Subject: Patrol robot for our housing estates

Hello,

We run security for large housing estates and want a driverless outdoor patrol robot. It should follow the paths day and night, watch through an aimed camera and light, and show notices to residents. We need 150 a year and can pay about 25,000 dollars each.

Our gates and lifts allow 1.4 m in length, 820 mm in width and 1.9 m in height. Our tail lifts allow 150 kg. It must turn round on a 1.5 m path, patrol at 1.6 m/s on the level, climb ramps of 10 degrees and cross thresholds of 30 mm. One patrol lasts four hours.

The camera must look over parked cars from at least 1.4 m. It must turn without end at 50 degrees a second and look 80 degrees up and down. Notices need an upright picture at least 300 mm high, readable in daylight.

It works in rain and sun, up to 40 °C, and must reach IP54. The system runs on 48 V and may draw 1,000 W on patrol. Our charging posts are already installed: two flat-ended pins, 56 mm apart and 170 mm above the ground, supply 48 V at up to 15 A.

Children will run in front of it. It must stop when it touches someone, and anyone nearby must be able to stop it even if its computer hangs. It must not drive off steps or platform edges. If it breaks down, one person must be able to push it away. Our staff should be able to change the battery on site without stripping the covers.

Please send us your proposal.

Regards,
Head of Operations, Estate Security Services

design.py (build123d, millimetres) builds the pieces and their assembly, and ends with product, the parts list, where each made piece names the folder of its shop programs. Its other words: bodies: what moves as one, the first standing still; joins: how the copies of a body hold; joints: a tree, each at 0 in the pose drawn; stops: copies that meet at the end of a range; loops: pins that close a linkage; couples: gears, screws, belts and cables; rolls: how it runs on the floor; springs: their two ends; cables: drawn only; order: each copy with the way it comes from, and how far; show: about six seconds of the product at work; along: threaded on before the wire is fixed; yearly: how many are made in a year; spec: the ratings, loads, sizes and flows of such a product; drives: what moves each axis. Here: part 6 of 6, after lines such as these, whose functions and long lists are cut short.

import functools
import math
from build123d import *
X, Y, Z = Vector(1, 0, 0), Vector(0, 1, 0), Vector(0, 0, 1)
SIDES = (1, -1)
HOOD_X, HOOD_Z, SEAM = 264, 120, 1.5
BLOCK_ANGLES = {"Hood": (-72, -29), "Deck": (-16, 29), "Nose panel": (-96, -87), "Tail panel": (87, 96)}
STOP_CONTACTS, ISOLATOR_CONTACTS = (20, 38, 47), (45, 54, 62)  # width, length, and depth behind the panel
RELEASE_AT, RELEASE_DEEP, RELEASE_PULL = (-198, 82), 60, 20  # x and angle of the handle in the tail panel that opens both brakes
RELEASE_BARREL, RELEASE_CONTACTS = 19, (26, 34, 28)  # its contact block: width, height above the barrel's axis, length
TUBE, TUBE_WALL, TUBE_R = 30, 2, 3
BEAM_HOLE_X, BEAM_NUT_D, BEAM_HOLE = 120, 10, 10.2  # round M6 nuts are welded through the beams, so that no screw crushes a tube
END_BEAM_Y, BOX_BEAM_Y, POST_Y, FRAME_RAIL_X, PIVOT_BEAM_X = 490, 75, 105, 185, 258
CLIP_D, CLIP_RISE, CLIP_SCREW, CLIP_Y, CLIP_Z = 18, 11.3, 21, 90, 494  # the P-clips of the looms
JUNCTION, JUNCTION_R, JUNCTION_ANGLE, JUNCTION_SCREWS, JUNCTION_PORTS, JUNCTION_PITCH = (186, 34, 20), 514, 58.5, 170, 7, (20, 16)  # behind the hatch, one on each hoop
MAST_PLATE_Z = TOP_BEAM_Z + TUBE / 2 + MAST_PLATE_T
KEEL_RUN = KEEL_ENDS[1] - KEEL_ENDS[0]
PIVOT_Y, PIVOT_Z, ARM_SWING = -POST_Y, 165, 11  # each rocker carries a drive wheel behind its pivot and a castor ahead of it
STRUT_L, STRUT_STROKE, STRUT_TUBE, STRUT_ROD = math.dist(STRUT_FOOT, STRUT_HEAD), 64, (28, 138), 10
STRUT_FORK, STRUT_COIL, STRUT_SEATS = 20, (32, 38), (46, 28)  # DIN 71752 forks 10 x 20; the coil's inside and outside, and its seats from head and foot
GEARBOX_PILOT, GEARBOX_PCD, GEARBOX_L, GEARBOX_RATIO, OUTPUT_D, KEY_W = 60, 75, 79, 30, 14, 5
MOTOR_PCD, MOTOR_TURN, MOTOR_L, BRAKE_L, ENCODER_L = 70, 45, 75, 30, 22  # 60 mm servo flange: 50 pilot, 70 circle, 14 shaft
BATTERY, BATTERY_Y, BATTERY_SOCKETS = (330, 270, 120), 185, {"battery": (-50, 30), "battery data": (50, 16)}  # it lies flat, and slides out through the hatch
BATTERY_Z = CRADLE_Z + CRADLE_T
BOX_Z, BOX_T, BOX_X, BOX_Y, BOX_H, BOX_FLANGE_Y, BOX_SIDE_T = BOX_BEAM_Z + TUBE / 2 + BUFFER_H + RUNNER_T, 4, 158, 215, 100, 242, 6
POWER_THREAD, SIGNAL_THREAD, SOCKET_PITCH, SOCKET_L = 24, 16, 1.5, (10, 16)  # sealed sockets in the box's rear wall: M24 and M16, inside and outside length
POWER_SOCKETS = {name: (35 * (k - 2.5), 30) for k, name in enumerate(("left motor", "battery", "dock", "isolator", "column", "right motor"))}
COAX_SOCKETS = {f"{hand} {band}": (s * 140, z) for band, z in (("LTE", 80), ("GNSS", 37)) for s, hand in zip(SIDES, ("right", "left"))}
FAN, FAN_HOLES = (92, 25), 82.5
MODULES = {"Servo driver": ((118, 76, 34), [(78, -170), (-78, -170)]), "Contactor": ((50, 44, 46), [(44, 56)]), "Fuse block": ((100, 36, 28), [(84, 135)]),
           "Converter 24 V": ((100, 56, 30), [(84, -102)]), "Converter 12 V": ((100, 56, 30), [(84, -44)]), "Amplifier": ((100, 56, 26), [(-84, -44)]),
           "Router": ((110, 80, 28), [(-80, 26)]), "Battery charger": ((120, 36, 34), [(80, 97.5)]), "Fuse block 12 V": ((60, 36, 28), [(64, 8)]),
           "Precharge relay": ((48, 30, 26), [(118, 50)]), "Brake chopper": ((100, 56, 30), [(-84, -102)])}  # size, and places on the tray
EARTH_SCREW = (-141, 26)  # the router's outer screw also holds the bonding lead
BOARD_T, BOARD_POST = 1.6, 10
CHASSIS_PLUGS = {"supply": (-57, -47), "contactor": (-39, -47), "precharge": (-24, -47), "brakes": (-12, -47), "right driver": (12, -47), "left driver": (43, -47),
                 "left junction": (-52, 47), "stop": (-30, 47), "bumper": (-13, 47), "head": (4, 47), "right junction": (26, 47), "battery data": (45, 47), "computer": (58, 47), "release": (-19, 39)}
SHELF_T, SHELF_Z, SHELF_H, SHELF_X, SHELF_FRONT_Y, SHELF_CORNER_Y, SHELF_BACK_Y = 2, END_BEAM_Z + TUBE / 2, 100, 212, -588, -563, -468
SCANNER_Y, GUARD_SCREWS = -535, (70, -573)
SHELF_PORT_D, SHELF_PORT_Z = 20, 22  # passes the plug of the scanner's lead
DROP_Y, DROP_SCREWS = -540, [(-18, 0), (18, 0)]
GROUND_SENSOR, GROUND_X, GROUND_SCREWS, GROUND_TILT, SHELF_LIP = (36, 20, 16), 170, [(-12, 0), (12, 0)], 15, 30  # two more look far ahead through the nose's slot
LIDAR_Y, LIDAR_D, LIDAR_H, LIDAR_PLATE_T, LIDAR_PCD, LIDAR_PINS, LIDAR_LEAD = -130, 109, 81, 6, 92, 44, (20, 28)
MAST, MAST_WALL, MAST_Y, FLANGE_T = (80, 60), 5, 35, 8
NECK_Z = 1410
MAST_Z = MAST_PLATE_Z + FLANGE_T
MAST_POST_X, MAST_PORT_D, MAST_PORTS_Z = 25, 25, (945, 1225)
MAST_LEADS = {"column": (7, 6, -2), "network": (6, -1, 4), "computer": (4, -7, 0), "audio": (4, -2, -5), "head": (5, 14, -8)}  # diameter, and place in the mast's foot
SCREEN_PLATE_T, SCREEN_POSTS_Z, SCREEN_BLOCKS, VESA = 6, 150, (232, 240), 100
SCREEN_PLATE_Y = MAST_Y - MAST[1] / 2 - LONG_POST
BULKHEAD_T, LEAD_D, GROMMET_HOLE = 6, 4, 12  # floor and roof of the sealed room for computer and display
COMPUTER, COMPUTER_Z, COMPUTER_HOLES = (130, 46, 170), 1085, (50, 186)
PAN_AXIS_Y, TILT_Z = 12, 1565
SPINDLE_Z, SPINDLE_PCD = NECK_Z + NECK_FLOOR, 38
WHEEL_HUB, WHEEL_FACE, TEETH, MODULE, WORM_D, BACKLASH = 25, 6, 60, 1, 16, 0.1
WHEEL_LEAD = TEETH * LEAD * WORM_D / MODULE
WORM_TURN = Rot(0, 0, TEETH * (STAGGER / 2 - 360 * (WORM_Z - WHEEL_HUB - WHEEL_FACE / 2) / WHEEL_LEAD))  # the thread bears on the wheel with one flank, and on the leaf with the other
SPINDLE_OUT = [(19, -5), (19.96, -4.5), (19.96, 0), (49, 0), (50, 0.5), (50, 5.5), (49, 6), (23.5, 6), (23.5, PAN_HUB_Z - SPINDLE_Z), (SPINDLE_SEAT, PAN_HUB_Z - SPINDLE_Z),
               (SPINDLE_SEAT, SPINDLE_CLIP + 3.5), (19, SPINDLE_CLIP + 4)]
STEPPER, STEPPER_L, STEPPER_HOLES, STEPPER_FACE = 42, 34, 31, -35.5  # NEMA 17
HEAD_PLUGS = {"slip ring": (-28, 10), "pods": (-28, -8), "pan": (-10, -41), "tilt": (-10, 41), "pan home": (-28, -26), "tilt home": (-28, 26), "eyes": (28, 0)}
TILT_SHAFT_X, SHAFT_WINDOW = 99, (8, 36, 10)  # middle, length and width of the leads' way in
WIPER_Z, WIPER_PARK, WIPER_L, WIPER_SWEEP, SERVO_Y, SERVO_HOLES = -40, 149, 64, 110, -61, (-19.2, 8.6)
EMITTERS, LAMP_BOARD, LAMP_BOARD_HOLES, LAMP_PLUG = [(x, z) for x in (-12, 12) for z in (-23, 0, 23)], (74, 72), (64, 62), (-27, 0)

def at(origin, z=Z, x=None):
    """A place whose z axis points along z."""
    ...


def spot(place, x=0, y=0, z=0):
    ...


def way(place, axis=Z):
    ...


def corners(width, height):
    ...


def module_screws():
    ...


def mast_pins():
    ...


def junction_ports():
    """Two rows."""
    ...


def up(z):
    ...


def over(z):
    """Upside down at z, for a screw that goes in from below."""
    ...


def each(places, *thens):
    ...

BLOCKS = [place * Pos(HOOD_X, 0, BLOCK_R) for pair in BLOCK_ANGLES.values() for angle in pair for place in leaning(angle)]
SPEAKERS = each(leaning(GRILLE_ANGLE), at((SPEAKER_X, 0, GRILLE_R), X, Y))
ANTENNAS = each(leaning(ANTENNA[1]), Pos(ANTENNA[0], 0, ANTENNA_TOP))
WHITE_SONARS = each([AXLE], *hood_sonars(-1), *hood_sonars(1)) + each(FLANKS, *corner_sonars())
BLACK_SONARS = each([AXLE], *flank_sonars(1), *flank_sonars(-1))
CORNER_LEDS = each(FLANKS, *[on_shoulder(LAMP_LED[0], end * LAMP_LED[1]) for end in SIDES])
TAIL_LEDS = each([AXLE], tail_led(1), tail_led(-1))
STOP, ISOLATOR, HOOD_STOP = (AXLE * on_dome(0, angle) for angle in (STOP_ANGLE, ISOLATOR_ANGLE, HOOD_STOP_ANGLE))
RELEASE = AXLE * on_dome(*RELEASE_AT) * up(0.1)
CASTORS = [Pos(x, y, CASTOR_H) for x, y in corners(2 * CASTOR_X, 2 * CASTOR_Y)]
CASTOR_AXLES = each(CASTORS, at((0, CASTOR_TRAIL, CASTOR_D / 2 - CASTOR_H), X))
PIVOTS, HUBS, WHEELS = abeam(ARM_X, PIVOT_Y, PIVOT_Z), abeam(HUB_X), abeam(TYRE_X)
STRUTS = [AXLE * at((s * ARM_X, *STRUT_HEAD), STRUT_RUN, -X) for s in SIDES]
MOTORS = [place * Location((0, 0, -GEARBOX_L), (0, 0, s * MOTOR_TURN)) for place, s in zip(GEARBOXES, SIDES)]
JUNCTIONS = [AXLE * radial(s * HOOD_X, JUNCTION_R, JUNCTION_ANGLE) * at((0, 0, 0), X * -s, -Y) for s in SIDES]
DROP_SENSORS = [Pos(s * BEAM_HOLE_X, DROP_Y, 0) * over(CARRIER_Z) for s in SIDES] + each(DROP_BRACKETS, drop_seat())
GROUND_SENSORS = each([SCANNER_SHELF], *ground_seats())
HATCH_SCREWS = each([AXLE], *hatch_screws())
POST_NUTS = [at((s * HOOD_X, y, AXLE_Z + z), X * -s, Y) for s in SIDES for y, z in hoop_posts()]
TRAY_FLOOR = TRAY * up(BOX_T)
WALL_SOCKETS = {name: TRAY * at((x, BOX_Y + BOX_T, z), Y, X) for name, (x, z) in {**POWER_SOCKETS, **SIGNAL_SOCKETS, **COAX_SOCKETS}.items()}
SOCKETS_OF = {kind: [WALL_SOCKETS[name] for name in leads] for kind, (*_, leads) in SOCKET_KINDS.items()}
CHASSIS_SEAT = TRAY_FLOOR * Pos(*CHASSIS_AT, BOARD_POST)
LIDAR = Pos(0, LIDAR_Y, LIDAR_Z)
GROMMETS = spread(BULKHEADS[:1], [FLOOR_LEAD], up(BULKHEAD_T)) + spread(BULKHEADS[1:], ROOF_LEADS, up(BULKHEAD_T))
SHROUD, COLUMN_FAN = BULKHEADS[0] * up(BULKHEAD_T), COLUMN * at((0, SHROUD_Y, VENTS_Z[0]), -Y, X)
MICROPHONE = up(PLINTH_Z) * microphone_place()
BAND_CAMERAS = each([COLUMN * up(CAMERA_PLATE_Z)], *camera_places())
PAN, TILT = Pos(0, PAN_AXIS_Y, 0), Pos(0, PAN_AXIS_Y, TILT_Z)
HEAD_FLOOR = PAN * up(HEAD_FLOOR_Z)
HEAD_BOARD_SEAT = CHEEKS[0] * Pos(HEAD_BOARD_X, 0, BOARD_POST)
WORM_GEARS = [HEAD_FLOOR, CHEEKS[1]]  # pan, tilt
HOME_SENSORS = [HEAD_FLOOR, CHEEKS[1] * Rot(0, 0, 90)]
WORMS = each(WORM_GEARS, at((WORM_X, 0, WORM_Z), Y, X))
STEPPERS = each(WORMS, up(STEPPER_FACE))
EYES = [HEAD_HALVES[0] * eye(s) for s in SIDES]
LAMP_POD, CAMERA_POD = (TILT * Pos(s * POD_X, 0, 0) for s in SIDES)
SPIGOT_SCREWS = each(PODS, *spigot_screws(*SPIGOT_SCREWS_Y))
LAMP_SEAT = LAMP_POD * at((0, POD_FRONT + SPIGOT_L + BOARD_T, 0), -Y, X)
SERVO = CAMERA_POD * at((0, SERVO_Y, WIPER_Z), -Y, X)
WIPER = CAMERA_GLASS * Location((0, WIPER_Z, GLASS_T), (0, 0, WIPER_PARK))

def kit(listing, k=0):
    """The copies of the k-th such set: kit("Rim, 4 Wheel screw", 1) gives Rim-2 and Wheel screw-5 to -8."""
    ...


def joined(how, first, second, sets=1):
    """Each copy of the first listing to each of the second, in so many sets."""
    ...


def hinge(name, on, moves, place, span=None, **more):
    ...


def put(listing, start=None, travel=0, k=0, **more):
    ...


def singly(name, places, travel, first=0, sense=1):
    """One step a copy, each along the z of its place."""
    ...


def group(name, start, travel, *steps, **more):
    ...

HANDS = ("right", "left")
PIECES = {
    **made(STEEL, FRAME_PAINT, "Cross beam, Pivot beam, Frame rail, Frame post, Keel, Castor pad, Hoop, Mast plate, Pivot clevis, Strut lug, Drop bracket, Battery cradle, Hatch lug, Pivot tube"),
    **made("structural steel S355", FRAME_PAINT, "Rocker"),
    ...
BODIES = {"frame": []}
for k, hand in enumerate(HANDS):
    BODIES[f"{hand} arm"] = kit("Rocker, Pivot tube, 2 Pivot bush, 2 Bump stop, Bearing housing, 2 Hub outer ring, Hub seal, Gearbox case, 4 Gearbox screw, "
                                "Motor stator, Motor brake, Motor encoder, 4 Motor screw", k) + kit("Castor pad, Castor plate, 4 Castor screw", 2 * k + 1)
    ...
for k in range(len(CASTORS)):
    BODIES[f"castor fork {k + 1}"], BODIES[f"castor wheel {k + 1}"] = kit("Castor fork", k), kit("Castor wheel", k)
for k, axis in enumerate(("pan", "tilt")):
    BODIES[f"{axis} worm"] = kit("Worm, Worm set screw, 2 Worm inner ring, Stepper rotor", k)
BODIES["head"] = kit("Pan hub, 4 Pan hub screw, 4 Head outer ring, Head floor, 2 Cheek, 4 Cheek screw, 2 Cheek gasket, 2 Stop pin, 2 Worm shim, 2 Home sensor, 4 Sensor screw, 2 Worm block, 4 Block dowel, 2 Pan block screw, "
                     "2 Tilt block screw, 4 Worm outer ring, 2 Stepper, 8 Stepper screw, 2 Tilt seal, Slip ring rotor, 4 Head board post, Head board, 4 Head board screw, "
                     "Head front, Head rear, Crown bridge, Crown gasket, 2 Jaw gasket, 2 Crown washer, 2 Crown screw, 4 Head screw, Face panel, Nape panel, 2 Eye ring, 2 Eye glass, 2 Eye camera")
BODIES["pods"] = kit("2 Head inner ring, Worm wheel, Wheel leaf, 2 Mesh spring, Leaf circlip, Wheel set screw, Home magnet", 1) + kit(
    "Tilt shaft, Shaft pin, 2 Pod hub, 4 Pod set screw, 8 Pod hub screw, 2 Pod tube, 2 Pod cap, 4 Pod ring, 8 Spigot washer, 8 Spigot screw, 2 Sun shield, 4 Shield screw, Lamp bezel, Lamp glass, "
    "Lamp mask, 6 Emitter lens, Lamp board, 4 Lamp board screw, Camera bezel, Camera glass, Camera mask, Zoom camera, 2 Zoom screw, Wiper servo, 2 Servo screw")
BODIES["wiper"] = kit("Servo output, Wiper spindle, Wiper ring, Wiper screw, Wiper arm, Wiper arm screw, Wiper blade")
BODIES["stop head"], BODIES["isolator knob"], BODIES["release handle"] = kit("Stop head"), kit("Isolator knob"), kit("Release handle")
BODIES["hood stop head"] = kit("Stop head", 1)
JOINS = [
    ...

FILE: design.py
    *joined("weld", "Pivot tube", "Rocker", 2), *joined("weld", "Mast foot, Mast flange, Camera plate, Column floor, Column roof", "Mast"), *joined("press", "6 Mast pin", "Mast"),
    *joined("weld", "2 Box side, 2 Box lug", "Electronics tray"),
    ["Keel-1", "Cross beam-3", "weld"], ["Keel-1", "Pivot beam-1", "weld"], *[[lug, "Cross beam-5", "weld"] for lug in kit("2 Strut lug")], *joined("weld", "2 Drop bracket", "Hoop", 2),
    *joined("snap", "Strut circlip", "Strut pin", 4),
    *joined("press", "2 Pivot bush", "Pivot tube", 2), *joined("press", "2 Hub outer ring, Hub seal", "Bearing housing", 2), *joined("press", "2 Hub inner ring", "Hub shaft", 2),
    *joined("press", "Pivot pin", "Pivot clevis", 2), *joined("snap", "Pivot circlip", "Pivot pin", 2), *joined("press", "2 Charge contact", "Charge block"),
    *[join for k, shell in enumerate(BLOCK_ANGLES) for join in ([piece, f"{shell}-1", "glue"] for piece in kit("4 Shell block", k))],
    *joined("glue", "Lid gasket, 6 Lid spacer", "Electronics lid"), *joined("glue", "Battery pad", "Battery strap", 2), *joined("glue", "Display gasket", "Display"),
    *joined("glue", "Crown bridge, Crown gasket, 2 Jaw gasket", "Head front"), *joined("glue", "Cheek gasket", "Cheek", 2),
    *joined("glue", "2 Vent hood, 2 Vent filter, 2 Back batten, 3 Back rib", "Column back"), *joined("glue", "Microphone", "Waist wedge"),
    *joined("glue", "Screen housing, Column gasket", "Housing frame"), *joined("glue", "Mast plug", "Mast foot"), *[[batten, rib, "glue"] for batten in kit("2 Back batten") for rib in kit("3 Back rib")[1:]],
    *[[gasket, seat, "glue"] for gasket, seat in zip(kit("2 Bulkhead gasket, 2 Band gasket"), kit("Column floor, Column roof, Band seat, Cap"))],
    *[[f"White sonar-{k + 1}", shell, "glue"] for k, shell in enumerate(2 * ["Hood-1"] + 2 * ["Rear cover-1"] + 2 * ["Shoulder-1"] + 2 * ["Shoulder-2"])],
    *joined("glue", "2 Corner lamp", "Shoulder", 2), *joined("glue", "Antenna", "Antenna boss", 2), *joined("glue", "2 Antenna boss, Plinth", "Deck"),
    *[[piece, f"{hand.title()} flank-1", "glue"] for k, hand in enumerate(HANDS) for piece in kit("2 Black sonar, Tail lamp, Tail lens, Speaker ring", k)],
    *[[f"{hand.title()} lamp {piece}-1", f"Shoulder-{k + 1}", "glue"] for k, hand in enumerate(HANDS) for piece in ("lens", "frame")],
    *joined("glue", "Right lamp frame", "Right lamp lens"), *joined("glue", "Left lamp frame", "Left lamp lens"),
    *joined("press", "Lidar dowel", "Lidar plate"), *joined("glue", "4 Screen block, Screen bezel, Chin", "Screen housing"),
    *joined("glue", "Slip ring", "Spindle"), *joined("glue", "2 Head inner ring", "Spindle"), *joined("press", "2 Head outer ring", "Pan hub"),
    *[[f"Head inner ring-{k + 3}", "Tilt shaft-1", "press"] for k in (0, 1)], *[[f"Head outer ring-{k + 3}", f"Cheek-{k + 1}", "glue"] for k in (0, 1)],
    *joined("press", "Shaft pin", "Tilt shaft"), *joined("press", "2 Stop pin", "Cheek"), *[[dowel, seat, "press"] for k, seat in enumerate(("Head floor-1", "Cheek-2")) for dowel in kit("2 Block dowel", k)],
    *joined("press", "Tilt seal", "Cheek", 2), *joined("glue", "Home magnet", "Worm wheel", 2),
    *joined("press", "2 Worm outer ring", "Worm block", 2), *joined("press", "2 Worm inner ring", "Worm", 2),
    *joined("glue", "Head front, 2 Eye ring", "Face panel"), *joined("glue", "Nape panel", "Head rear"), *joined("glue", "Eye glass, Eye camera", "Eye ring", 2),
    *joined("glue", "Lamp glass, Lamp mask", "Lamp bezel"), *joined("glue", "6 Emitter lens", "Lamp mask"), *joined("glue", "Camera glass, Camera mask", "Camera bezel"),
    *joined("glue", "Wiper blade", "Wiper arm"), *joined("glue", "2 Slot sill", "Scanner shelf"),
    *joined("press", "Wiper spindle", "Servo output"),
]

# Wheels: 1.27 N m x 30 x 0.9 = 34 N m, against 22 on a slope of 10 degrees. The drivers are set to 19 A, which is 60 N m, under the gearbox's 64, and to a ramp of 0.8 m/s2.
# Rockers: the frame stands on their pivots and on the rear castors, so the tyres stay on the ground. Forward thrust is limited to the rated 389 N.
#   While a castor stands against a step, the drivers lift that limit to 50 N m a wheel, for 2 s and up to 0.3 m/s, unless the bumper is pressed.
# Struts: each coil is preloaded to 40 N as drawn, and adds to its tyre's share of the weight over the rocker's whole travel; the oil damps the body's pitching.
#   The lock-out valves shut only at standstill with the brakes on, and open before the wheels turn, so that they never hold a tyre off the ground.
# Speed: 1.83 m/s only on the level, while both ground sensors see ground 1270 ahead of the front castors.
#   Otherwise, and backward or turning, 0.3 m/s; the corner sensors look 200 beyond the castors and 57 outside the tyres' track.
# Bumper: the keel leads a bump from the front beam straight into the rails. They bear 20 kN, which with 15 of crush in the rubber is a bump at 1.5 m/s.
JOINTS, STOPS, LOOPS, SPRINGS, COUPLES, DRIVES = [], [], [], [], [], []
for k, hand in enumerate(HANDS):
    JOINTS += [hinge(f"{hand} suspension", "frame", f"{hand} arm", at(PIVOTS[k].position, X), (-ARM_SWING, ARM_SWING), holds_by="load"),
               hinge(f"{hand} wheel", f"{hand} arm", f"{hand} wheel", at(WHEELS[k].position, X)),
               hinge(f"{hand} rotor", f"{hand} arm", f"{hand} rotor", at(MOTORS[k].position, X)),
               hinge(f"{hand} strut", "frame", f"{hand} strut", at(STRUTS[k].position, X)),
               {**hinge(f"{hand} strut stroke", f"{hand} strut", f"{hand} strut rod", STRUTS[k]), "type": "slide"}]
    LOOPS += [{"between": [f"{hand} strut rod", f"{hand} arm"], "at": list(spot(STRUTS[k], z=STRUT_L)), "axis": list(X)}]
    SPRINGS += [{"copy": f"Strut spring-{k + 1}", "from": [f"{hand} strut", list(spot(STRUTS[k], z=STRUT_SEATS[0]))], "to": [f"{hand} strut rod", list(spot(STRUTS[k], z=STRUT_L - STRUT_SEATS[1]))]}]
    STOPS += [{"joint": f"{hand} suspension", "at": s * ARM_SWING, "between": [stop, beam]} for s, stop, beam in zip((-1, 1), kit("2 Bump stop", k), ("Cross beam-1", "Pivot beam-2"))]
    COUPLES += [{"follows": f"{hand} rotor", "drive": f"{hand} wheel", "ratio": GEARBOX_RATIO, "between": kit("Gearbox sun, Gearbox output", k), "unit": True}]
    DRIVES += [{"joint": f"{hand} wheel", "by": kit("Motor stator, Motor rotor", k), "rated": 34, "peak": 60, "speed": 600, "brake": True}]
for k, (swivel, axle, carrier) in enumerate(zip(CASTORS, CASTOR_AXLES, ("frame", "right arm", "frame", "left arm")), 1):
    JOINTS += [hinge(f"castor swivel {k}", carrier, f"castor fork {k}", swivel), hinge(f"castor wheel {k}", f"castor fork {k}", f"castor wheel {k}", axle)]
JOINTS += [hinge("pan", "frame", "head", HEAD_FLOOR), hinge("tilt", "head", "pods", TILT * at((0, 0, 0), X), (-90, 90)),
           hinge("pan worm", "head", "pan worm", WORMS[0]), hinge("tilt worm", "head", "tilt worm", WORMS[1]),
           hinge("wiper", "pods", "wiper", WIPER, (-WIPER_SWEEP, 0)),
           {**hinge("stop button", "frame", "stop head", STOP * over(0), (0, 5), holds_by=kit("Stop head, Stop body")), "type": "slide"},
           {**hinge("hood stop button", "frame", "hood stop head", HOOD_STOP * over(0), (0, 5), holds_by=kit("Stop head, Stop body", 1)), "type": "slide"},
           hinge("isolator", "frame", "isolator knob", ISOLATOR, (0, 90), holds_by=kit("Isolator knob, Isolator body")),
           {**hinge("brake release", "frame", "release handle", RELEASE, (0, RELEASE_PULL), holds_by=kit("Release handle, Release body")), "type": "slide"}]
for k, (axis, ratio, speed) in enumerate((("pan", TEETH, 60), ("tilt", -TEETH, 40))):
    COUPLES += [{"follows": f"{axis} worm", "drive": axis, "ratio": ratio, "between": kit("Worm, Worm wheel", k)}]
    DRIVES += [{"joint": axis, "by": kit("Stepper, Stepper rotor", k), "rated": 3, "peak": 4, "speed": speed}]
DRIVES += [{"joint": "wiper", "by": kit("Wiper servo, Servo output"), "rated": 0.06, "peak": 0.18, "speed": 400}]


def castor_steps(k):
    return [put("Castor plate, Castor fork, Castor wheel", -Z, 110, k),
            *[put("2 Castor screw", k=2 * k + n, path=[[0, 0, -14], [6 * s, 0, 0], [0, 0, -25], [20 * s, 0, 0], [0, 0, -175]]) for n, s in enumerate(SIDES)]]


def drive_steps(k):
    hand, out = HANDS[k], X * SIDES[k]
    return [
        *group(f"{hand} drive", -Z, 380, put("Rocker", k=k), put("Pivot tube", out, 40, k), put("Castor pad", -out, 20, 2 * k + 1),
               *singly("Pivot bush", each(PIVOTS[k:k + 1], up(0), over(0)), 20, 2 * k), put("2 Bump stop", Z, 20, k), *castor_steps(2 * k + 1),
               *group(f"{hand} hub", out, 30, put("Bearing housing", k=k), put("Hub outer ring, Hub inner ring", -out, 25, 2 * k), put("Hub spacer", out, 45, k),
                      put("Hub outer ring, Hub inner ring", out, 30, 2 * k + 1), put("Hub seal", out, 12, k),
                      put("Hub shaft", out, 70, k), put("Hub circlip", -out, 10, k)),  # the inboard inner ring stands on a sleeve while the shaft is pressed in
               *group(f"{hand} gearbox", -out, 60, put("Gearbox case, Gearbox output, Gearbox sun", k=k), put("Key", Y * SIDES[k], 45, k)), put("4 Gearbox screw", -out, 110, k),
               put("Motor stator, Motor rotor, Motor brake, Motor encoder", -out, 30, k), put("4 Motor screw", -out, 145, k),
               put("Strut body, Strut rod, Strut spring", Z, 45, k), put("Strut pin", out, 25, 2 * k + 1), put("Strut circlip", -out, 8, 2 * k + 1)),
        put("2 Pivot shim", -Z, 60, k), put("Pivot pin", -out, 70, k), put("Pivot circlip", k=k, path=[list(out * 4), [0, 0, -120]]),
        put("Strut pin", out, 25, 2 * k), put("Strut circlip", -out, 8, 2 * k),
        put("Rim, Tyre", out, 90, k), put("4 Wheel screw", out, 60, k)]


def panel_steps(shell, start, travel, *steps):
    """A shell with its bonded blocks, screwed between the hoops."""
    k = list(BLOCK_ANGLES).index(shell)
    outward = [(X * s, 4 * k + n) for n, s in enumerate(2 * SIDES)]
    return [*group(shell.lower(), start, travel, put(shell), *singly("Shell block", BLOCKS[4 * k:4 * k + 4], 40, 4 * k, -1),
                   *[put("Block insert", out, 12, n) for out, n in outward], *steps), *[put("Block screw", out, 15, n) for out, n in outward]]

def flank_steps(k):
    hand, out = HANDS[k].title(), X * SIDES[k]
    return [
        *group(f"{hand} shoulder".lower(), out, 130, put("Shoulder", k=k), *singly("White sonar", WHITE_SONARS[4 + 2 * k:6 + 2 * k], 25, 4 + 2 * k),
               *singly("Corner lamp", CORNER_LEDS[2 * k:2 * k + 2], 25, 2 * k),
               put(f"{hand} lamp frame", out, 100), put(f"{hand} lamp lens", out, 90)),
        put("4 Shoulder screw", out, 50, k),
        *group(f"{hand} flank".lower(), out, 80, put(f"{hand} flank"), *singly("Black sonar", BLACK_SONARS[2 * k:2 * k + 2], 25, 2 * k), put("Tail lamp", way(TAIL_LEDS[k]), 25, k),
               put("Tail lens", out, 35, k), put("Speaker ring", -out, 40, k), put("Speaker", -out, 20, k), put("4 Speaker screw", -out, 50, k)),
        put("5 Flank screw", out, 40, k), put("Wheel cover", out, 30, k), put("6 Cover screw", out, 20, k)]


def worm_steps(k, start):
    along = way(WORMS[k])
    return group(f"{('pan', 'tilt')[k]} worm drive", start, 100, put("Worm block", k=k), put("Worm outer ring, Worm inner ring", -along, 70, 2 * k), put("Worm", -along, 70, k),
                 put("Worm outer ring, Worm inner ring", -along, 12, 2 * k + 1), put("Worm shim", -along, 10, k), put("Stepper, Stepper rotor", -along, 30, k),
                 put("4 Stepper screw", k=k, path=[list(along * 14), list(way(WORM_GEARS[k]) * 45)]),
                 put("Worm set screw", way(WORMS[k] * WORM_TURN, -X), 25, k))


def wheel_steps(k):
    top = way(WORM_GEARS[k])
    return [put("Worm wheel", k=k), put("Home magnet", way(WORM_GEARS[k], -X), 20, k), put("2 Mesh spring", top, 10, k), put("Wheel leaf", top, 10, k), put("Leaf circlip", top, 10, k)]


def pod_steps(k):
    out = X * SIDES[k]
    return [*group(f"{HANDS[k]} pod", out, 30, put("Pod tube", k=k), put("Pod hub", -out, 20, k), put("4 Pod hub screw", -out, 15, k)), put("Pod set screw", -Y, 120, 2 * k), put("Pod set screw", Y, 120, 2 * k + 1),
            *group(f"{HANDS[k]} pod cap", Y, 20, put("Pod cap", k=k), put("Pod ring", -Y, 10, k))]


ORDER = [
    # the frame is welded
    put("Hoop"), put("8 Cross beam", -X, 20), put("Frame rail", -X, 480), put("2 Frame post", -X, 480), put("Frame rail", -X, 110, 1), put("2 Frame post", -X, 110, 1), put("Hoop", -X, 20, 1),
    put("2 Pivot beam", -Z, 140), put("20 Beam nut", -Z, 35), put("Mast plate", Z, 80), put("Battery cradle", path=[[0, 0, 2], [0, 550, 0]]),
    put("Castor pad, 2 Pivot clevis", -Z, 120), put("Castor pad", -Z, 120, 2), *singly("Hatch lug", HATCH_SCREWS, 30),
    put("Keel", KEEL_RUN.cross(X), 120), put("2 Strut lug", Z, 60), *[put("2 Drop bracket", X * s, 20, k) for k, s in enumerate(SIDES)],
    # after its coat it gets the posts and clips
    *[step for k, s in enumerate(SIDES) for step in (put("4 Shoulder post, 5 Flank post, 6 Cover post", X * s, 20, k), put("2 Loom clip", X * -s, 20, k),
                                                     put("2 Clip nut", Z, 20, k), put("2 Clip screw", X * s, 20, k), put("Junction box", X * -s, 20, k), put("2 Junction screw", X * s, 20, k))],
    *singly("Post nut", POST_NUTS, 12),
    # running gear
    *castor_steps(0), *castor_steps(2), *drive_steps(0), *drive_steps(1), put("Belly pan", -Z, 130), put("4 Pan bolt", -Z, 50),
    # lidar, and the runners of the electronics box
    put("3 Lidar post", Z, 70), put("Lidar plate", Z, 20), put("3 Lidar plate screw", Z, 20), put("2 Lidar dowel", Z, 12), put("Lidar, Lidar window", Z, 20), put("Lidar screw", -Z, 120),
    put("4 Buffer", Z, 40), put("2 Box runner", path=[[0, 0, 30], [0, 600, 0]]), put("4 Runner screw", Z, 40),
    # nose, tail and shells
    *group("scanner", -Y, 130, put("Scanner shelf"), put("Shelf grommet", Y, 10), put("Scanner, Scanner guard, 2 Slot sill", Z, 110), put("2 Scanner screw, 2 Guard screw", -Z, 20),
           put("2 Ground sensor", way(GROUND_SENSORS[0]), 30), put("4 Ground sensor screw", -way(GROUND_SENSORS[0]), 20)),
    put("2 Shelf bolt", Z, 110),
    *panel_steps("Nose panel", -Y, 120),
    *group("bumper", -Y, 150, put("Bumper carrier"), put("Bumper", -Y, 60), put("4 Bumper screw", Z, 25),
           *[put(listing, X * s, 20, k) for k, s in enumerate(SIDES) for listing in ("Bumper cap", "2 Bumper cap screw")]),
    put("2 Carrier bolt", -Z, 100), put("2 Drop sensor", -Z, 90), put("4 Drop screw", -Z, 90),
    *[put(listing, way(place), 40, k) for k, place in enumerate(DROP_SENSORS[2:], 2) for listing in ("Drop sensor", "2 Drop screw")],
    put("Charge block, 2 Charge contact", -Z, 100), put("2 Tail bolt", -Z, 100),
    *panel_steps("Tail panel", Y, 120, put("Release body, Release handle", way(RELEASE), 80), put("Panel nut", -way(RELEASE), 70, 2), put("Release contacts", -way(RELEASE), 40)),
    *panel_steps("Deck", Z, 400, put("2 Antenna boss, Plinth", Z, 90), put("2 Antenna", Z, 20),
                 put("Stop body, Stop head", way(STOP), 60), put("Isolator body, Isolator knob", way(ISOLATOR), 60), *singly("Panel nut", (STOP, ISOLATOR), 70, 0, -1),
                 put("Stop contacts", -way(STOP), 20), put("Isolator contacts", -way(ISOLATOR), 20)),
    *panel_steps("Hood", Z - Y, 500, *singly("White sonar", WHITE_SONARS[:2], 25), put("Stop body, Stop head", way(HOOD_STOP), 60, 1),
                 put("Panel nut", -way(HOOD_STOP), 70, 3), put("Stop contacts", -way(HOOD_STOP), 20, 1)),
    *flank_steps(0), *flank_steps(1),
    # column
    *group("mast", Z, 180, put("Mast"), put("Mast foot", -Z, 20), *singly("Mast pin", mast_pins()[:3], 15), put("Column floor", Z, 560), put("Column roof", Z, 150),
           *singly("Mast pin", mast_pins()[3:], 15, 3), put("Camera plate", Z, 140), put("Mast flange", Z, 20), put("5 Column grommet, Mast plug", -Z, 20), put("2 Wedge post", -Y, 50),
           put("Waist wedge", -Y, 100), put("2 Wedge screw", -Y, 60), put("Microphone", way(MICROPHONE), 25)),
    put("6 Mast bolt", path=[[0, 0, 150], [0, 150, 0]]), put("4 Screen post", -Y, 30), put("Screen plate", -Y, 30),
    put("4 Screen plate screw", -Y, 30), put("Display, Display glass", -Y, 30), put("4 Display screw", Y, 30), put("Display gasket", -Y, 20),
    *group("screen housing", -Y, 200, put("Screen housing"), put("4 Screen block", Y, 110), put("4 Screen insert", Y, 90), put("Housing frame", Y, 20), put("Screen bezel", -Y, 10),
           put("Chin", -Z, 20), put("Column gasket", Y, 20)),
    put("4 Housing screw", Y, 90),
    put("Band seat", Z, 140), put("4 Seat screw", Z, 130), *singly("Band camera", BAND_CAMERAS, 50), *[put("2 Band camera screw", way(place), 50, k) for k, place in enumerate(BAND_CAMERAS)],
    put("Band gasket", Z, 130), put("Band", Z, 130), *group("cap", Z, 30, put("Cap"), put("Band gasket", -Z, 20, 1)), put("Neck gasket", Z, 20),
    # head
    put("Neck", Z, 20), put("4 Neck screw", Z, 60), put("Spindle", Z, 50), put("4 Spindle screw", Z, 120),
    *group("yoke", Z, 110, put("Pan hub"), put("Head outer ring, Head inner ring", -Z, 12), put("Head outer ring, Head inner ring", Z, 12, 1), put("Head floor", Z, 15), put("4 Pan hub screw", -Z, 60),
           put("2 Block dowel", Z, 15), *worm_steps(0, Z), put("2 Pan block screw", -Z, 70), put("Home sensor", Z, 20), put("2 Sensor screw", Z, 20)),
    *group("pan wheel", Z, 50, *wheel_steps(0), lead=WHEEL_LEAD, at=list(HEAD_FLOOR.position)),
    put("Wheel set screw", Y, 40), put("Spindle circlip", Z, 15), put("Slip ring, Slip ring rotor", Z, 30),
    # on the bench: each tilt bearing is pressed 7 mm by its inner ring, the cheeks slide on, and the seals go on last over a sleeve
    *group("tilt unit", Z, 80, put("Tilt shaft"), put("Shaft pin", -Z, 20), *group("tilt wheel", -X, 75, *wheel_steps(1)), put("Wheel set screw", -Y, 40, 1),
           put("Head outer ring, Head inner ring", X, 40, 2), put("Head outer ring, Head inner ring", -X, 40, 3),
           *group("right cheek", X, 50, put("Cheek"), put("2 Stop pin", -X, 15), put("4 Head board post", -X, 15), put("Head board", -X, 15), put("4 Head board screw", -X, 15)),
           put("Cheek", -X, 40, 1), put("Home sensor", Y, 40, 1), put("2 Sensor screw", X, 12, 1), *worm_steps(1, Z), put("2 Block dowel", -X, 25, 1), put("2 Tilt block screw", -X, 30),
           *[put(name, X * s, 30, k) for k, s in enumerate(SIDES) for name in ("Tilt seal", "Cheek gasket")]),
    *[put("2 Cheek screw", X * s, 30, k) for k, s in enumerate(SIDES)],
    *group("face", -Y, 90, put("Head front"), put("Face panel", -Y, 60), *singly("Eye ring", EYES, 20), *singly("Eye glass", EYES, 15), *singly("Eye camera", EYES, 30, 0, -1),
           put("Crown bridge", -Z, 20), put("Crown gasket, 2 Jaw gasket", Y, 20)),
    *group("nape", Y, 90, put("Head rear"), put("Nape panel", Y, 60)),
    put("2 Head screw", -Y, 90), put("2 Head screw", Y, 90, 1), put("2 Crown washer", Y, 70), put("2 Crown screw", Y, 70),
    # pods
    *pod_steps(0), *pod_steps(1),
    *group("lamp", -Y, 70, put("Lamp bezel"), put("Pod ring", Y, 10, 2), put("Lamp mask", -Y, 15), put("6 Emitter lens", -Y, 25), put("Lamp glass", -Y, 15),
           put("Lamp board", Y, 15), put("4 Lamp board screw", Y, 15)),
    *group("camera", -Y, 160, put("Camera bezel"), put("Pod ring", Y, 110, 3), put("Wiper servo, Servo output", Y, 100), put("2 Servo screw", Y, 100), put("Camera mask", -Y, 15),
           put("Zoom camera", Y, 120), put("2 Zoom screw", -Z, 30), put("Camera glass", -Y, 15),
           *group("wiper spindle", -Y, 35, put("Wiper spindle"), put("Wiper ring", Y, 10)), put("Wiper screw", -Y, 40),
           *group("wiper", -Y, 20, put("Wiper arm"), put("Wiper blade", Y, 10)), put("Wiper arm screw", -Y, 20)),
    *singly("Spigot washer", SPIGOT_SCREWS, 10), *singly("Spigot screw", SPIGOT_SCREWS, 20), put("2 Sun shield", Y, 240), put("2 Shield screw", X, 15), put("2 Shield screw", -X, 15, 1),
    # what is opened for service goes on last
    *group("fan", Y, 80, put("Fan shroud"), put("Column fan", -Y, 30), put("4 Column fan screw", -Y, 40)), put("2 Shroud screw", Z, 120),
    put("Computer", Y, 100), put("4 Computer screw", Y, 100), put("2 Back post", Y, 100), put("2 Bulkhead gasket", Y, 170),
    *group("column back", Y, 250, put("Column back"), put("2 Vent hood", Y, 20), put("3 Back rib, 2 Vent filter", -Y, 170), put("2 Back batten", -Y, 20)), put("2 Back screw", Y, 20),
    # battery and electronics box go in through the hatch; the box is wired, tested and closed on the bench
    put("Battery", path=[[0, 225, 0], [0, 0, 62], [0, 400, 0]]),
    *[step for k in range(2) for step in group(f"strap {k + 1}", None, 0, put("Battery strap", k=k), put("Battery pad", -Z, 130, k), path=[[0, 20, 0], [0, 0, 5], [0, 170, 0], [0, 0, 55], [0, 450, 0]])],
    put("2 Battery screw", path=[[0, 0, 110], [0, 450, 0]]),
    *group("electronics", Y, 850, put("Electronics tray"), put("Box side", X, 20), put("Box side", -X, 20, 1), put("2 Box lug", Y, 30), put("2 Box pin", -Y, 30),
           put(", ".join(f"{len(places)} {kind}" for kind, places in SOCKETS_OF.items()) + ", 2 LTE socket, 2 GNSS socket", Y, 40), put("4 Coax nut", -Y, 20),
           put("2 " + ", ".join(MODULES) + ", 4 Chassis post", Z, 110), put(f"{len(module_screws())} Module screw", Z, 110),
           put("Chassis board", Z, 100), put("4 Chassis screw", Z, 100), *group("lid", Z, 50, put("Electronics lid"), put("Lid gasket, 6 Lid spacer", -Z, 50)), put("6 Lid screw", Z, 20)),
    put("2 Box screw", Y, 30),
    *group("rear cover", Z + Y, 100, put("Rear cover"), *singly("White sonar", WHITE_SONARS[2:4], 25, 2)), *singly("Hatch screw", HATCH_SCREWS, 20),
]


def cable(d, *runs, finish="black rubber"):
    """Runs of points, each on the frame unless a body's name comes before it."""
    body, stations = "frame", []
    for run in runs:
        if isinstance(run, str):
            body = run
        else:
            stations += [(body, Vector(point)) for point in run]
    points = [point for _, point in stations]
    ways = [((b - p).normalized() if b != p else Vector()) + ((p - a).normalized() if a != p else Vector()) for a, p, b in zip(points[:1] + points, points, points[1:] + points[-1:])]
    return {"d": d, "finish": finish, "through": [[body, list(point), list(along.normalized())] for (body, point), along in zip(stations, ways)]}


def socket(name, x=0, k=0):
    """Upward out of a module's socket."""
    (_, _, high), places = MODULES[name]
    return [spot(TRAY_FLOOR, places[k][0] + x, places[k][1], high + rise) for rise in (4, 22)]


def plug(seat, place):
    return [spot(seat, *place, BOARD_T + rise) for rise in (0, 22)]


def chassis(name):
    return plug(CHASSIS_SEAT, CHASSIS_PLUGS[name])


def head(name):
    return plug(HEAD_BOARD_SEAT, HEAD_PLUGS[name])


def behind(place, depth, lead=25):
    """Into the back of a sensor or lamp."""
    return [spot(place, z=-depth - lead), spot(place, z=-depth)]


def to_wall(d, name, *runs, finish="black rubber"):
    """Inside the box, to the back of a socket in its wall."""
    place, inside = WALL_SOCKETS[name], SOCKET_L[0]
    x, _, z = place.position
    return cable(d, *runs, [(x, 150, max(z, BOX_Z + 62)), (x, 184, z + 3 * (name in POWER_SOCKETS)), spot(place, z=-inside)], finish=finish)


def from_wall(name):
    """Out of a socket's plug and a little down, so that drops fall off."""
    place, outside = WALL_SOCKETS[name], SOCKET_L[1]
    return [spot(place, z=outside), spot(place, z=outside + 25), place.position + Vector(0, outside + 55, -8)]


def forward(s):
    """Along a hoop, through both its clips."""
    return [(s * 238, 200, CLIP_Z - 4)] + [(s * (HOOD_X - CLIP_RISE), end * CLIP_Y + y, CLIP_Z) for end in SIDES for y in (12, -12)]


def round_the_box(name, s):
    return from_wall(name) + [(s * 205, 290, CLIP_Z - 10)] + forward(s)


def over_the_box(name, x):
    """Up behind the box and forward over its lid."""
    start = from_wall(name)
    return start + [((start[0].X + x) / 2, 305, 550), (x, 255, 580), (x, 130, 578)]


def to_nose(s):
    return [(s * 228, -290, 420), (s * 238, -445, 290), (s * 240, -463, 196), (s * 225, -490, 174), (s * 175, -514, 174)]


def junction_port(s, k):
    return [spot(JUNCTIONS[SIDES.index(s)], *junction_ports()[k], JUNCTION[2] + rise) for rise in (5, 30)]


def corner_lead(port, place, depth, *by):
    """From a sensor or lamp to a port of its own; those at the front take the next port up."""
    s, end = (int(math.copysign(1, v)) for v in (place.position.X, place.position.Y))
    run = [(s * 205, 340, 480), *forward(s), (s * 228, -290, 420)] if end < 0 else []
    return cable(3, junction_port(s, port + (end < 0)), run, [(s * x, end * y, z) for x, y, z in by], behind(place, depth, 28))


def into_the_mast(name):
    _, x, y = MAST_LEADS[name]
    return over_the_box(name, x) + [(x, MAST_Y + y + 12, 598)] + [(x, MAST_Y + y, z) for z in (MAST_PLATE_Z - 12, MAST_PLATE_Z, MAST_Z + 12)]


def up_the_mast(name, finish="black rubber"):
    (d, x, y), port, rear = MAST_LEADS[name], MAST_PORTS_Z[0], MAST_Y + MAST[1] / 2
    return cable(d, into_the_mast(name), [(x, MAST_Y + y - 6, port - 60), (x, rear - 16, port + y - 10), (x, rear, port + y + 2), (x, rear + 17, port + 28), (x, rear + 19, COMPUTER_Z - COMPUTER[2] / 2)], finish=finish)


def through_grommet(place):
    return [spot(place, z=z) for z in (-BULKHEAD_T - 20, -BULKHEAD_T, 0, 20)]


def from_battery(name):
    return [(BATTERY_SOCKETS[name][0], BATTERY_Y + BATTERY[1] / 2 + y, BATTERY_Z + BATTERY[2] / 2 + z) for y, z in ((14, 0), (45, 8), (55, 90))]


def computer_top(x):
    return [(x, 90, COMPUTER_Z + COMPUTER[2] / 2 + rise) for rise in (0, 25)]


def through_tilt_shaft(s, z):
    return ["head", head("pods") + [(24, -22, TILT_Z + 16)], "pods", [(8, -14, TILT_Z + z), (8 + 2 * s, 4, TILT_Z + z),
        *[(x, PAN_AXIS_Y, TILT_Z + z) for x in (8 + 14 * s, 8 + 26 * s, s * (TILT_SHAFT_X - 10), s * TILT_SHAFT_X)]]]


# Supply rails. Every lead that leaves the electronics box has a keyed, sealed socket of its own in the rear wall; a cable carries both poles.
#   48 V, battery 30 Ah with its own 60 A fuse, through the 40 A fuse and the isolator back to the fuse block, 6 mm2: 26 A at rated torque, 44 A for seconds.
#     From there go the contactor, the 12 V converter (7.5 A fuse) and the 24 V converter (3 A). The docking contacts feed in through the charger and a 15 A fuse; it lets no current back, so they are dead off the dock.
#     The battery's management board reports charge, current and temperature on CAN. The box is bonded to the chassis board's ground.
#   48 V behind the contactor, by a 20 A fuse and 2.5 mm2 to each servo driver (10 A, 19 A peak), which feeds its motor, brake and encoder through one hybrid cable.
#     The precharge relay fills their capacitors through 47 ohm before the contactor closes; the brake chopper takes what a full battery can't.
#   24 V, converter 6 A, 1 mm2: the amplifier (2 A), which the computer's line output drives, with two speakers; the drivers' logic and encoders (1 A fuse), which no stop cuts;
#     and, through both stop relays, the drivers' brake outputs (2 x 0.5 A).
#   12 V, converter 20 A, to the second fuse block. 7.5 A, 1 mm2: chassis board (4.5 A). 3 A, 0.5 mm2: router (0.5 A) and through its ports lidar and scanner (1.3 A).
#     10 A, 1.5 mm2: computer (4 A) and through it display (2 A), band cameras (0.7 A), column fan (0.4 A) and microphone.
#     The fan blows 9 l/s in through the lower filter and out through the upper one: with 80 W inside, the column's air is 7 K over the day's, and 10 K in the sun.
#   Radio: each antenna has two 50 ohm leads, for LTE and GNSS, and each lead a coaxial bulkhead in the box's wall and a jack on the router.
#   Chassis board, 12 V and its own 5 and 3.3 V: a tilt sensor, which tells the controller of a slope; drivers, battery and computer on CAN; a fused trunk to each junction box, with RS-485 and the switched lines, where six sonars,
#     three drop sensors, a ground sensor, three lamps and the strut's valve each have their socket; two lines of 2 A to the slip ring, one for the head's cameras and one for its motors.
#   Stop circuit: both buttons, the brake release's contacts and the bumper lie in series in two channels. Each channel holds a force-guided relay and one safe-torque-off input of each driver.
#     Either relay, with no help from a controller, cuts the brakes' 24 V, the coils of contactor and precharge relay, and the motors of pan, tilt and wiper.
#     The controller proves each relay and the contactor's mirror contact before it starts. The handle in the tail opens both brakes for pushing; while it is pulled, the robot can't be armed.
#     To back off an obstacle the controller may bridge the bumper, and nothing else: in each channel a force-guided relay, which it reads back, and which a timer of its own lets close
#     only from 1.4 to 4.1 s after the bumper opens, once a press. The pressed bumper meanwhile holds both forward limit inputs of each driver open.
#   Head board, 12 V and its own 5 V: both home sensors, eye cameras, lamp board and zoom camera; from the motors' line two A4988 for pan and tilt (1 A each) and the wiper servo.
RED = "red rubber"
CABLES = [
    # in the electronics box
    to_wall(9, "battery", socket("Fuse block", -42), finish=RED),
    to_wall(9, "isolator", socket("Fuse block", -30), finish=RED),
    to_wall(7, "dock", socket("Battery charger", -50)),
    to_wall(7, "column", socket("Fuse block 12 V", 20), finish=RED),
    cable(5, socket("Battery charger", 48), socket("Fuse block", 42)[::-1], finish=RED),
    *[cable(9, socket("Fuse block", a), socket("Contactor", b)[::-1], finish=RED) for a, b in ((-18, -16), (-6, 14))],
    cable(4, socket("Contactor", 4), socket("Precharge relay", -10)[::-1], finish=RED),
    *[cable(7, socket("Fuse block", 10 + 4 * s), [(60 + 40 * s, 20, BOX_Z + 82), (60 * s - 20, -100, BOX_Z + 70)], socket("Servo driver", -40, k)[::-1], finish=RED) for k, s in enumerate(SIDES)],
    cable(7, socket("Servo driver", -25, 1), socket("Brake chopper", 10)[::-1], finish=RED),
    *[to_wall(10, f"{hand} motor", socket("Servo driver", 40 * s, k), [(s * 130, -60, BOX_Z + 78), (s * 120, 80, BOX_Z + 78)], finish="orange rubber") for k, (s, hand) in enumerate(zip(SIDES, HANDS))],
    *[cable(5, socket("Fuse block", x), [(x + 70, 20, BOX_Z + 72)], socket(name, 35)[::-1], finish=RED) for x, name in ((24, "Converter 12 V"), (33, "Converter 24 V"))],
    cable(7, socket("Converter 12 V", -20), socket("Fuse block 12 V", -20)[::-1], finish=RED),
    cable(4, socket("Fuse block 12 V", -7), socket("Router", 45)[::-1]),
    cable(5, socket("Fuse block 12 V", 7), [(-40, 40, BOX_Z + 70)], chassis("supply")[::-1]),
    cable(5, socket("Converter 24 V", -35), socket("Amplifier", 40)[::-1]),
    cable(5, socket("Converter 24 V", -20), [(-40, 0, BOX_Z + 72)], chassis("brakes")[::-1]),
    cable(4, chassis("contactor"), [(-40, 66, BOX_Z + 76)], socket("Contactor", -6)[::-1]),
    cable(3, chassis("precharge"), [(20, 84, BOX_Z + 82)], socket("Precharge relay", 10)[::-1]),
    *[cable(6, chassis(f"{hand} driver"), [(-30, 0, BOX_Z + 74)], socket("Servo driver", 10, k)[::-1]) for k, hand in enumerate(HANDS)],
    cable(2.5, chassis("supply"), [(-146, 56, BOX_Z + 48), *[spot(TRAY_FLOOR, *EARTH_SCREW, z) for z in (30, 6)]], finish="green rubber"),
    *[to_wall(4, name, chassis(name)[:1], [chassis(name)[1] + Vector(0, -10, 0)]) for name in ("stop", "release", "bumper", "head", "computer", "battery data", "left junction", "right junction")],
    *[to_wall(4, name, socket("Router", 14 * k - 24)) for k, name in enumerate(("lidar", "network", "scanner"))],
    *[to_wall(3, name, socket("Router", x)) for name, x in zip(COAX_SOCKETS, (18, -38, 28, -47))],  # 50 ohm coaxial
    *[to_wall(4, name, socket("Amplifier", 20 * k - 35), [(30 * k - 110, 30, BOX_Z + 72)]) for k, name in enumerate(("left speaker", "audio", "right speaker"))],
    # in the base
    cable(9, from_battery("battery"), from_wall("battery")[::-1], finish=RED),
    cable(4, from_battery("battery data"), from_wall("battery data")[::-1]),
    cable(9, from_wall("isolator"), [(12, 318, 520), (4, 262, 578)], behind(ISOLATOR, ISOLATOR_CONTACTS[2]), finish=RED),
    cable(7, from_wall("dock"), [(-10, 400, 380), (0, 430, 215), (0, 450, 186), (0, END_BEAM_Y - TUBE / 2, 183)]),
    cable(5, over_the_box("stop", -40)[:-1], [(-14, 180, 625)], behind(STOP, STOP_CONTACTS[2])),
    cable(5, [spot(STOP, 0, 12, -STOP_CONTACTS[2] - z) for z in (0, 25)], [(-30, 148, 615), (-55, 118, 582), (-55, 20, 580), (-55, -150, 580)],
          behind(HOOD_STOP, STOP_CONTACTS[2])),  # on to the hood's button
    cable(5, from_wall("release"), [(-150, 380, 440), (-185, 490, 360)], [spot(RELEASE, 0, RELEASE_CONTACTS[1] + y, RELEASE_CONTACTS[2] / 2 - RELEASE_DEEP) for y in (25, 0)]),
    *[cable(10, round_the_box(f"{hand} motor", s), [(s * 205, -165, 465), (s * 150, -150, 350), (s * 110, -85, 285)],
            f"{hand} arm", [spot(MOTORS[k], 0, y, -50) for y in (75, 42)], finish="orange rubber") for k, (s, hand) in enumerate(zip(SIDES, HANDS))],
    *[cable(5, behind(RELEASE, RELEASE_DEEP)[::-1], [(-212, 390, 284), (-216, 160, 296), (-212, 60, 302), (-165, 8, 318), (30 * s - 50, -35, 320)],
            f"{hand} arm", [spot(MOTORS[k], 0, y, -MOTOR_L - BRAKE_L / 2) for y in (85, 48)], finish="grey rubber") for k, (s, hand) in enumerate(zip(SIDES, HANDS))],  # Bowden cables
    cable(4, round_the_box("bumper", 1), to_nose(1), [(160, -545, 176), (155, -585, 178)]),
    cable(5, round_the_box("scanner", 1), [(228, -290, 420), (30, -410, 300), *[(0, y, SHELF_Z + SHELF_PORT_Z) for y in (SHELF_BACK_Y + 25, SHELF_BACK_Y, SCANNER_Y + 25)]]),
    cable(6, over_the_box("lidar", -24), [(-10, -20, 580), (-4, -125, 598), (-6, -148, MAST_PLATE_Z)], behind(LIDAR * Pos(-LIDAR_LEAD[0], -LIDAR_LEAD[1], 0), 0)),

    *[cable(3, over_the_box(f"{hand} {band}", s * 110 + x), [(s * 150 + x, 55, 590), (s * 170 + x, 42, 640)], behind(Pos(x, 0, 0) * place, 0, 45))
      for s, hand, place in zip(SIDES, HANDS, ANTENNAS) for band, x in (("LTE", 2), ("GNSS", -2))],  # 50 ohm coaxial
    *[cable(4, from_wall(f"{hand} speaker"), [(s * 205, 280, 500), (s * 238, 180, 512)], behind(place, 37, 28)) for s, hand, place in zip(SIDES, HANDS, SPEAKERS)],
    *[cable(7, from_wall(f"{hand} junction"), [(s * 205, 318, 520)], [spot(place, JUNCTION[0] / 2 + x, -s * y, z) for x, y, z in ((22, 8, 24), (0, 0, 12))]) for s, hand, place in zip(SIDES, HANDS, JUNCTIONS)],
    *[corner_lead(port, place, 13) for port, places in ((0, WHITE_SONARS[:4]), (4, BLACK_SONARS)) for place in places],
    *[corner_lead(2, place, 13, (240, 370, 395), (282, 405, 362), (290, 445, 322)) for place in WHITE_SONARS[4:]],
    *[corner_lead(6, place, 12, (240, 375, 385), (280, 400, 345), (282, 460, 262)) for place in CORNER_LEDS],
    *[corner_lead(8, place, 12) for place in TAIL_LEDS],
    *[cable(3, junction_port(s, 9), [(s * 205, 340, 480)], forward(s), to_nose(s), [(s * 135, -516, 170), (s * BEAM_HOLE_X, DROP_Y + 9, 170)]) for s in SIDES],
    *[cable(3, junction_port(s, 10 + (end < 0)), [(s * 205, 340, 480), *forward(s), (s * 228, -290, 420)] * (end < 0),
            [(s * x, end * y, z) for x, y, z in ((240, 365, 380), (280, 385, 335), (284, 415, 200), (287, 432, 132))], [spot(place, z=9) - Y * end * 13])
      for (s, end), place in zip(corners(2, -2), DROP_SENSORS[2:])],
    *[cable(3, junction_port(s, 12), [(s * 205, 340, 480)], forward(s), [(s * 228, -290, 420), (s * 180, -440, 380)], [spot(place, 0, GROUND_SENSOR[1] / 2 + y, 8) for y in (22, 0)])
      for s, place in zip(SIDES, GROUND_SENSORS)],
    *[cable(3, junction_port(s, 13), [(s * 205, 340, 480)], forward(s)[:3], [(s * 240, 56, 464)], f"{hand} strut", [spot(place, 0, y, STRUT_SEATS[0] - 14) for y in (66, 44)])
      for s, hand, place in zip(SIDES, HANDS, STRUTS)],
    # in the column and the head
    up_the_mast("column", RED), up_the_mast("network", "blue rubber"), up_the_mast("computer"), up_the_mast("audio"),
    cable(MAST_LEADS["head"][0], into_the_mast("head"), [(10, MAST_Y - 8, 1270), (3, 15, NECK_Z - 20), (3, PAN_AXIS_Y, SPINDLE_Z), (3, PAN_AXIS_Y, SPINDLE_Z + SPINDLE_OUT[-1][1] - 20)]),
    cable(LEAD_D, behind(MICROPHONE, 14)[::-1], through_grommet(GROMMETS[0]), [(58, 74, 965), (56, 80, COMPUTER_Z - COMPUTER[2] / 2)]),
    cable(2, [(-35, 85, COMPUTER_Z - COMPUTER[2] / 2), spot(COLUMN_FAN, -35, FAN[0] / 2, FAN[1] - 5)]),
    cable(6, computer_top(30), [(66, 55, 1212), (50, -40, 1168), (36, -85, 1166), (36, SCREEN_PLATE_Y - SCREEN_PLATE_T - 14, 1166)]),
    *[cable(LEAD_D, computer_top(x), through_grommet(way_up), detour, behind(place, 0, 18))
      for place, way_up, x, detour in zip(BAND_CAMERAS, GROMMETS[1:], (44, 56, -56, -44), ([(58, -25, 1335)], [], [], []))],
    cable(6, computer_top(0), [(0, MAST_Y + MAST[1] / 2 - 1, MAST_PORTS_Z[1]), (0, MAST_Y, 1270), (-2.8, 15, NECK_Z - 20), (-2.8, PAN_AXIS_Y, SPINDLE_Z),
                               (-2.8, PAN_AXIS_Y, SPINDLE_Z + SPINDLE_OUT[-1][1] - 20)]),
    cable(4, "head", [(0, PAN_AXIS_Y, SPINDLE_Z + SPINDLE_OUT[-1][1] + 6), (2, 18, 1544), (10, 38, 1556), (18, 36, 1582)], head("slip ring")[::-1]),
    cable(3, "head", head("pan"), [(30, -50, 1580), spot(STEPPERS[0], 0, -STEPPER / 2, 6 - STEPPER_L)]),
    cable(3, "head", head("tilt"), [(10, 70, 1606), spot(STEPPERS[1], 0, -STEPPER / 2, 6 - STEPPER_L)]),
    cable(2, "head", head("pan home"), [(-10, -38, 1560), (-44, -22, 1512), (-44, 6, 1497), spot(WORM_GEARS[0], -32, 0, 8)]),
    cable(2, "head", head("tilt home"), [(-10, 62, 1575), spot(HOME_SENSORS[1], -46, 0, 14), spot(HOME_SENSORS[1], -32, 0, 8)]),
    *[cable(3, "head", head("eyes"), [(14, -40, 1622)], behind(place, 31, 15)) for place in EYES],
    cable(3, *through_tilt_shaft(1, 0), [(108, 0, TILT_Z), spot(LAMP_SEAT, *LAMP_PLUG, -25), spot(LAMP_SEAT, *LAMP_PLUG)]),
    cable(4, *through_tilt_shaft(-1, 2), [(-105, 20, TILT_Z), (-105, 44, TILT_Z), (-120, 58, TILT_Z), spot(CAMERA_POD, 0, 25)]),
    cable(3, *through_tilt_shaft(-1, -2), [(-103, 6, 1559), (-100, -14, 1546), (-104, -18, 1527), (-124, -20, 1524), spot(SERVO, z=-15.9)]),
]

product = {
    "name": "Outdoor patrol robot",
    "yearly": 150,
    "pieces": PIECES,
    "bodies": BODIES,
    "joins": JOINS,
    "joints": JOINTS,
    "stops": STOPS,
    "loops": LOOPS,
    "springs": SPRINGS,
    "couples": COUPLES,
    "drives": DRIVES,
    "rolls": {"along": list(-Y), "wheels": [[f"{hand} wheel", f"Tyre-{k}"] for k, hand in enumerate(HANDS, 1)] + [[f"castor wheel {k}", f"Castor wheel-{k}"] for k in range(1, 5)]},
    "cables": CABLES,
    "order": ORDER,
    "show": [{"move": {"roll": 500}, "seconds": 1.5}, {"move": {"pan": 100, "tilt": 25}, "seconds": 1.5}, {"move": {"pan": -100, "tilt": -70}, "seconds": 2},
             {"move": {"pan": 0, "tilt": 0, "wiper": -WIPER_SWEEP}, "seconds": 1.2}, {"move": {"roll": 900, "wiper": 0}, "seconds": 1.2}],
    "spec": {"grams": 125000, "volts": 48, "watts": 1000, "ip": 54},
}
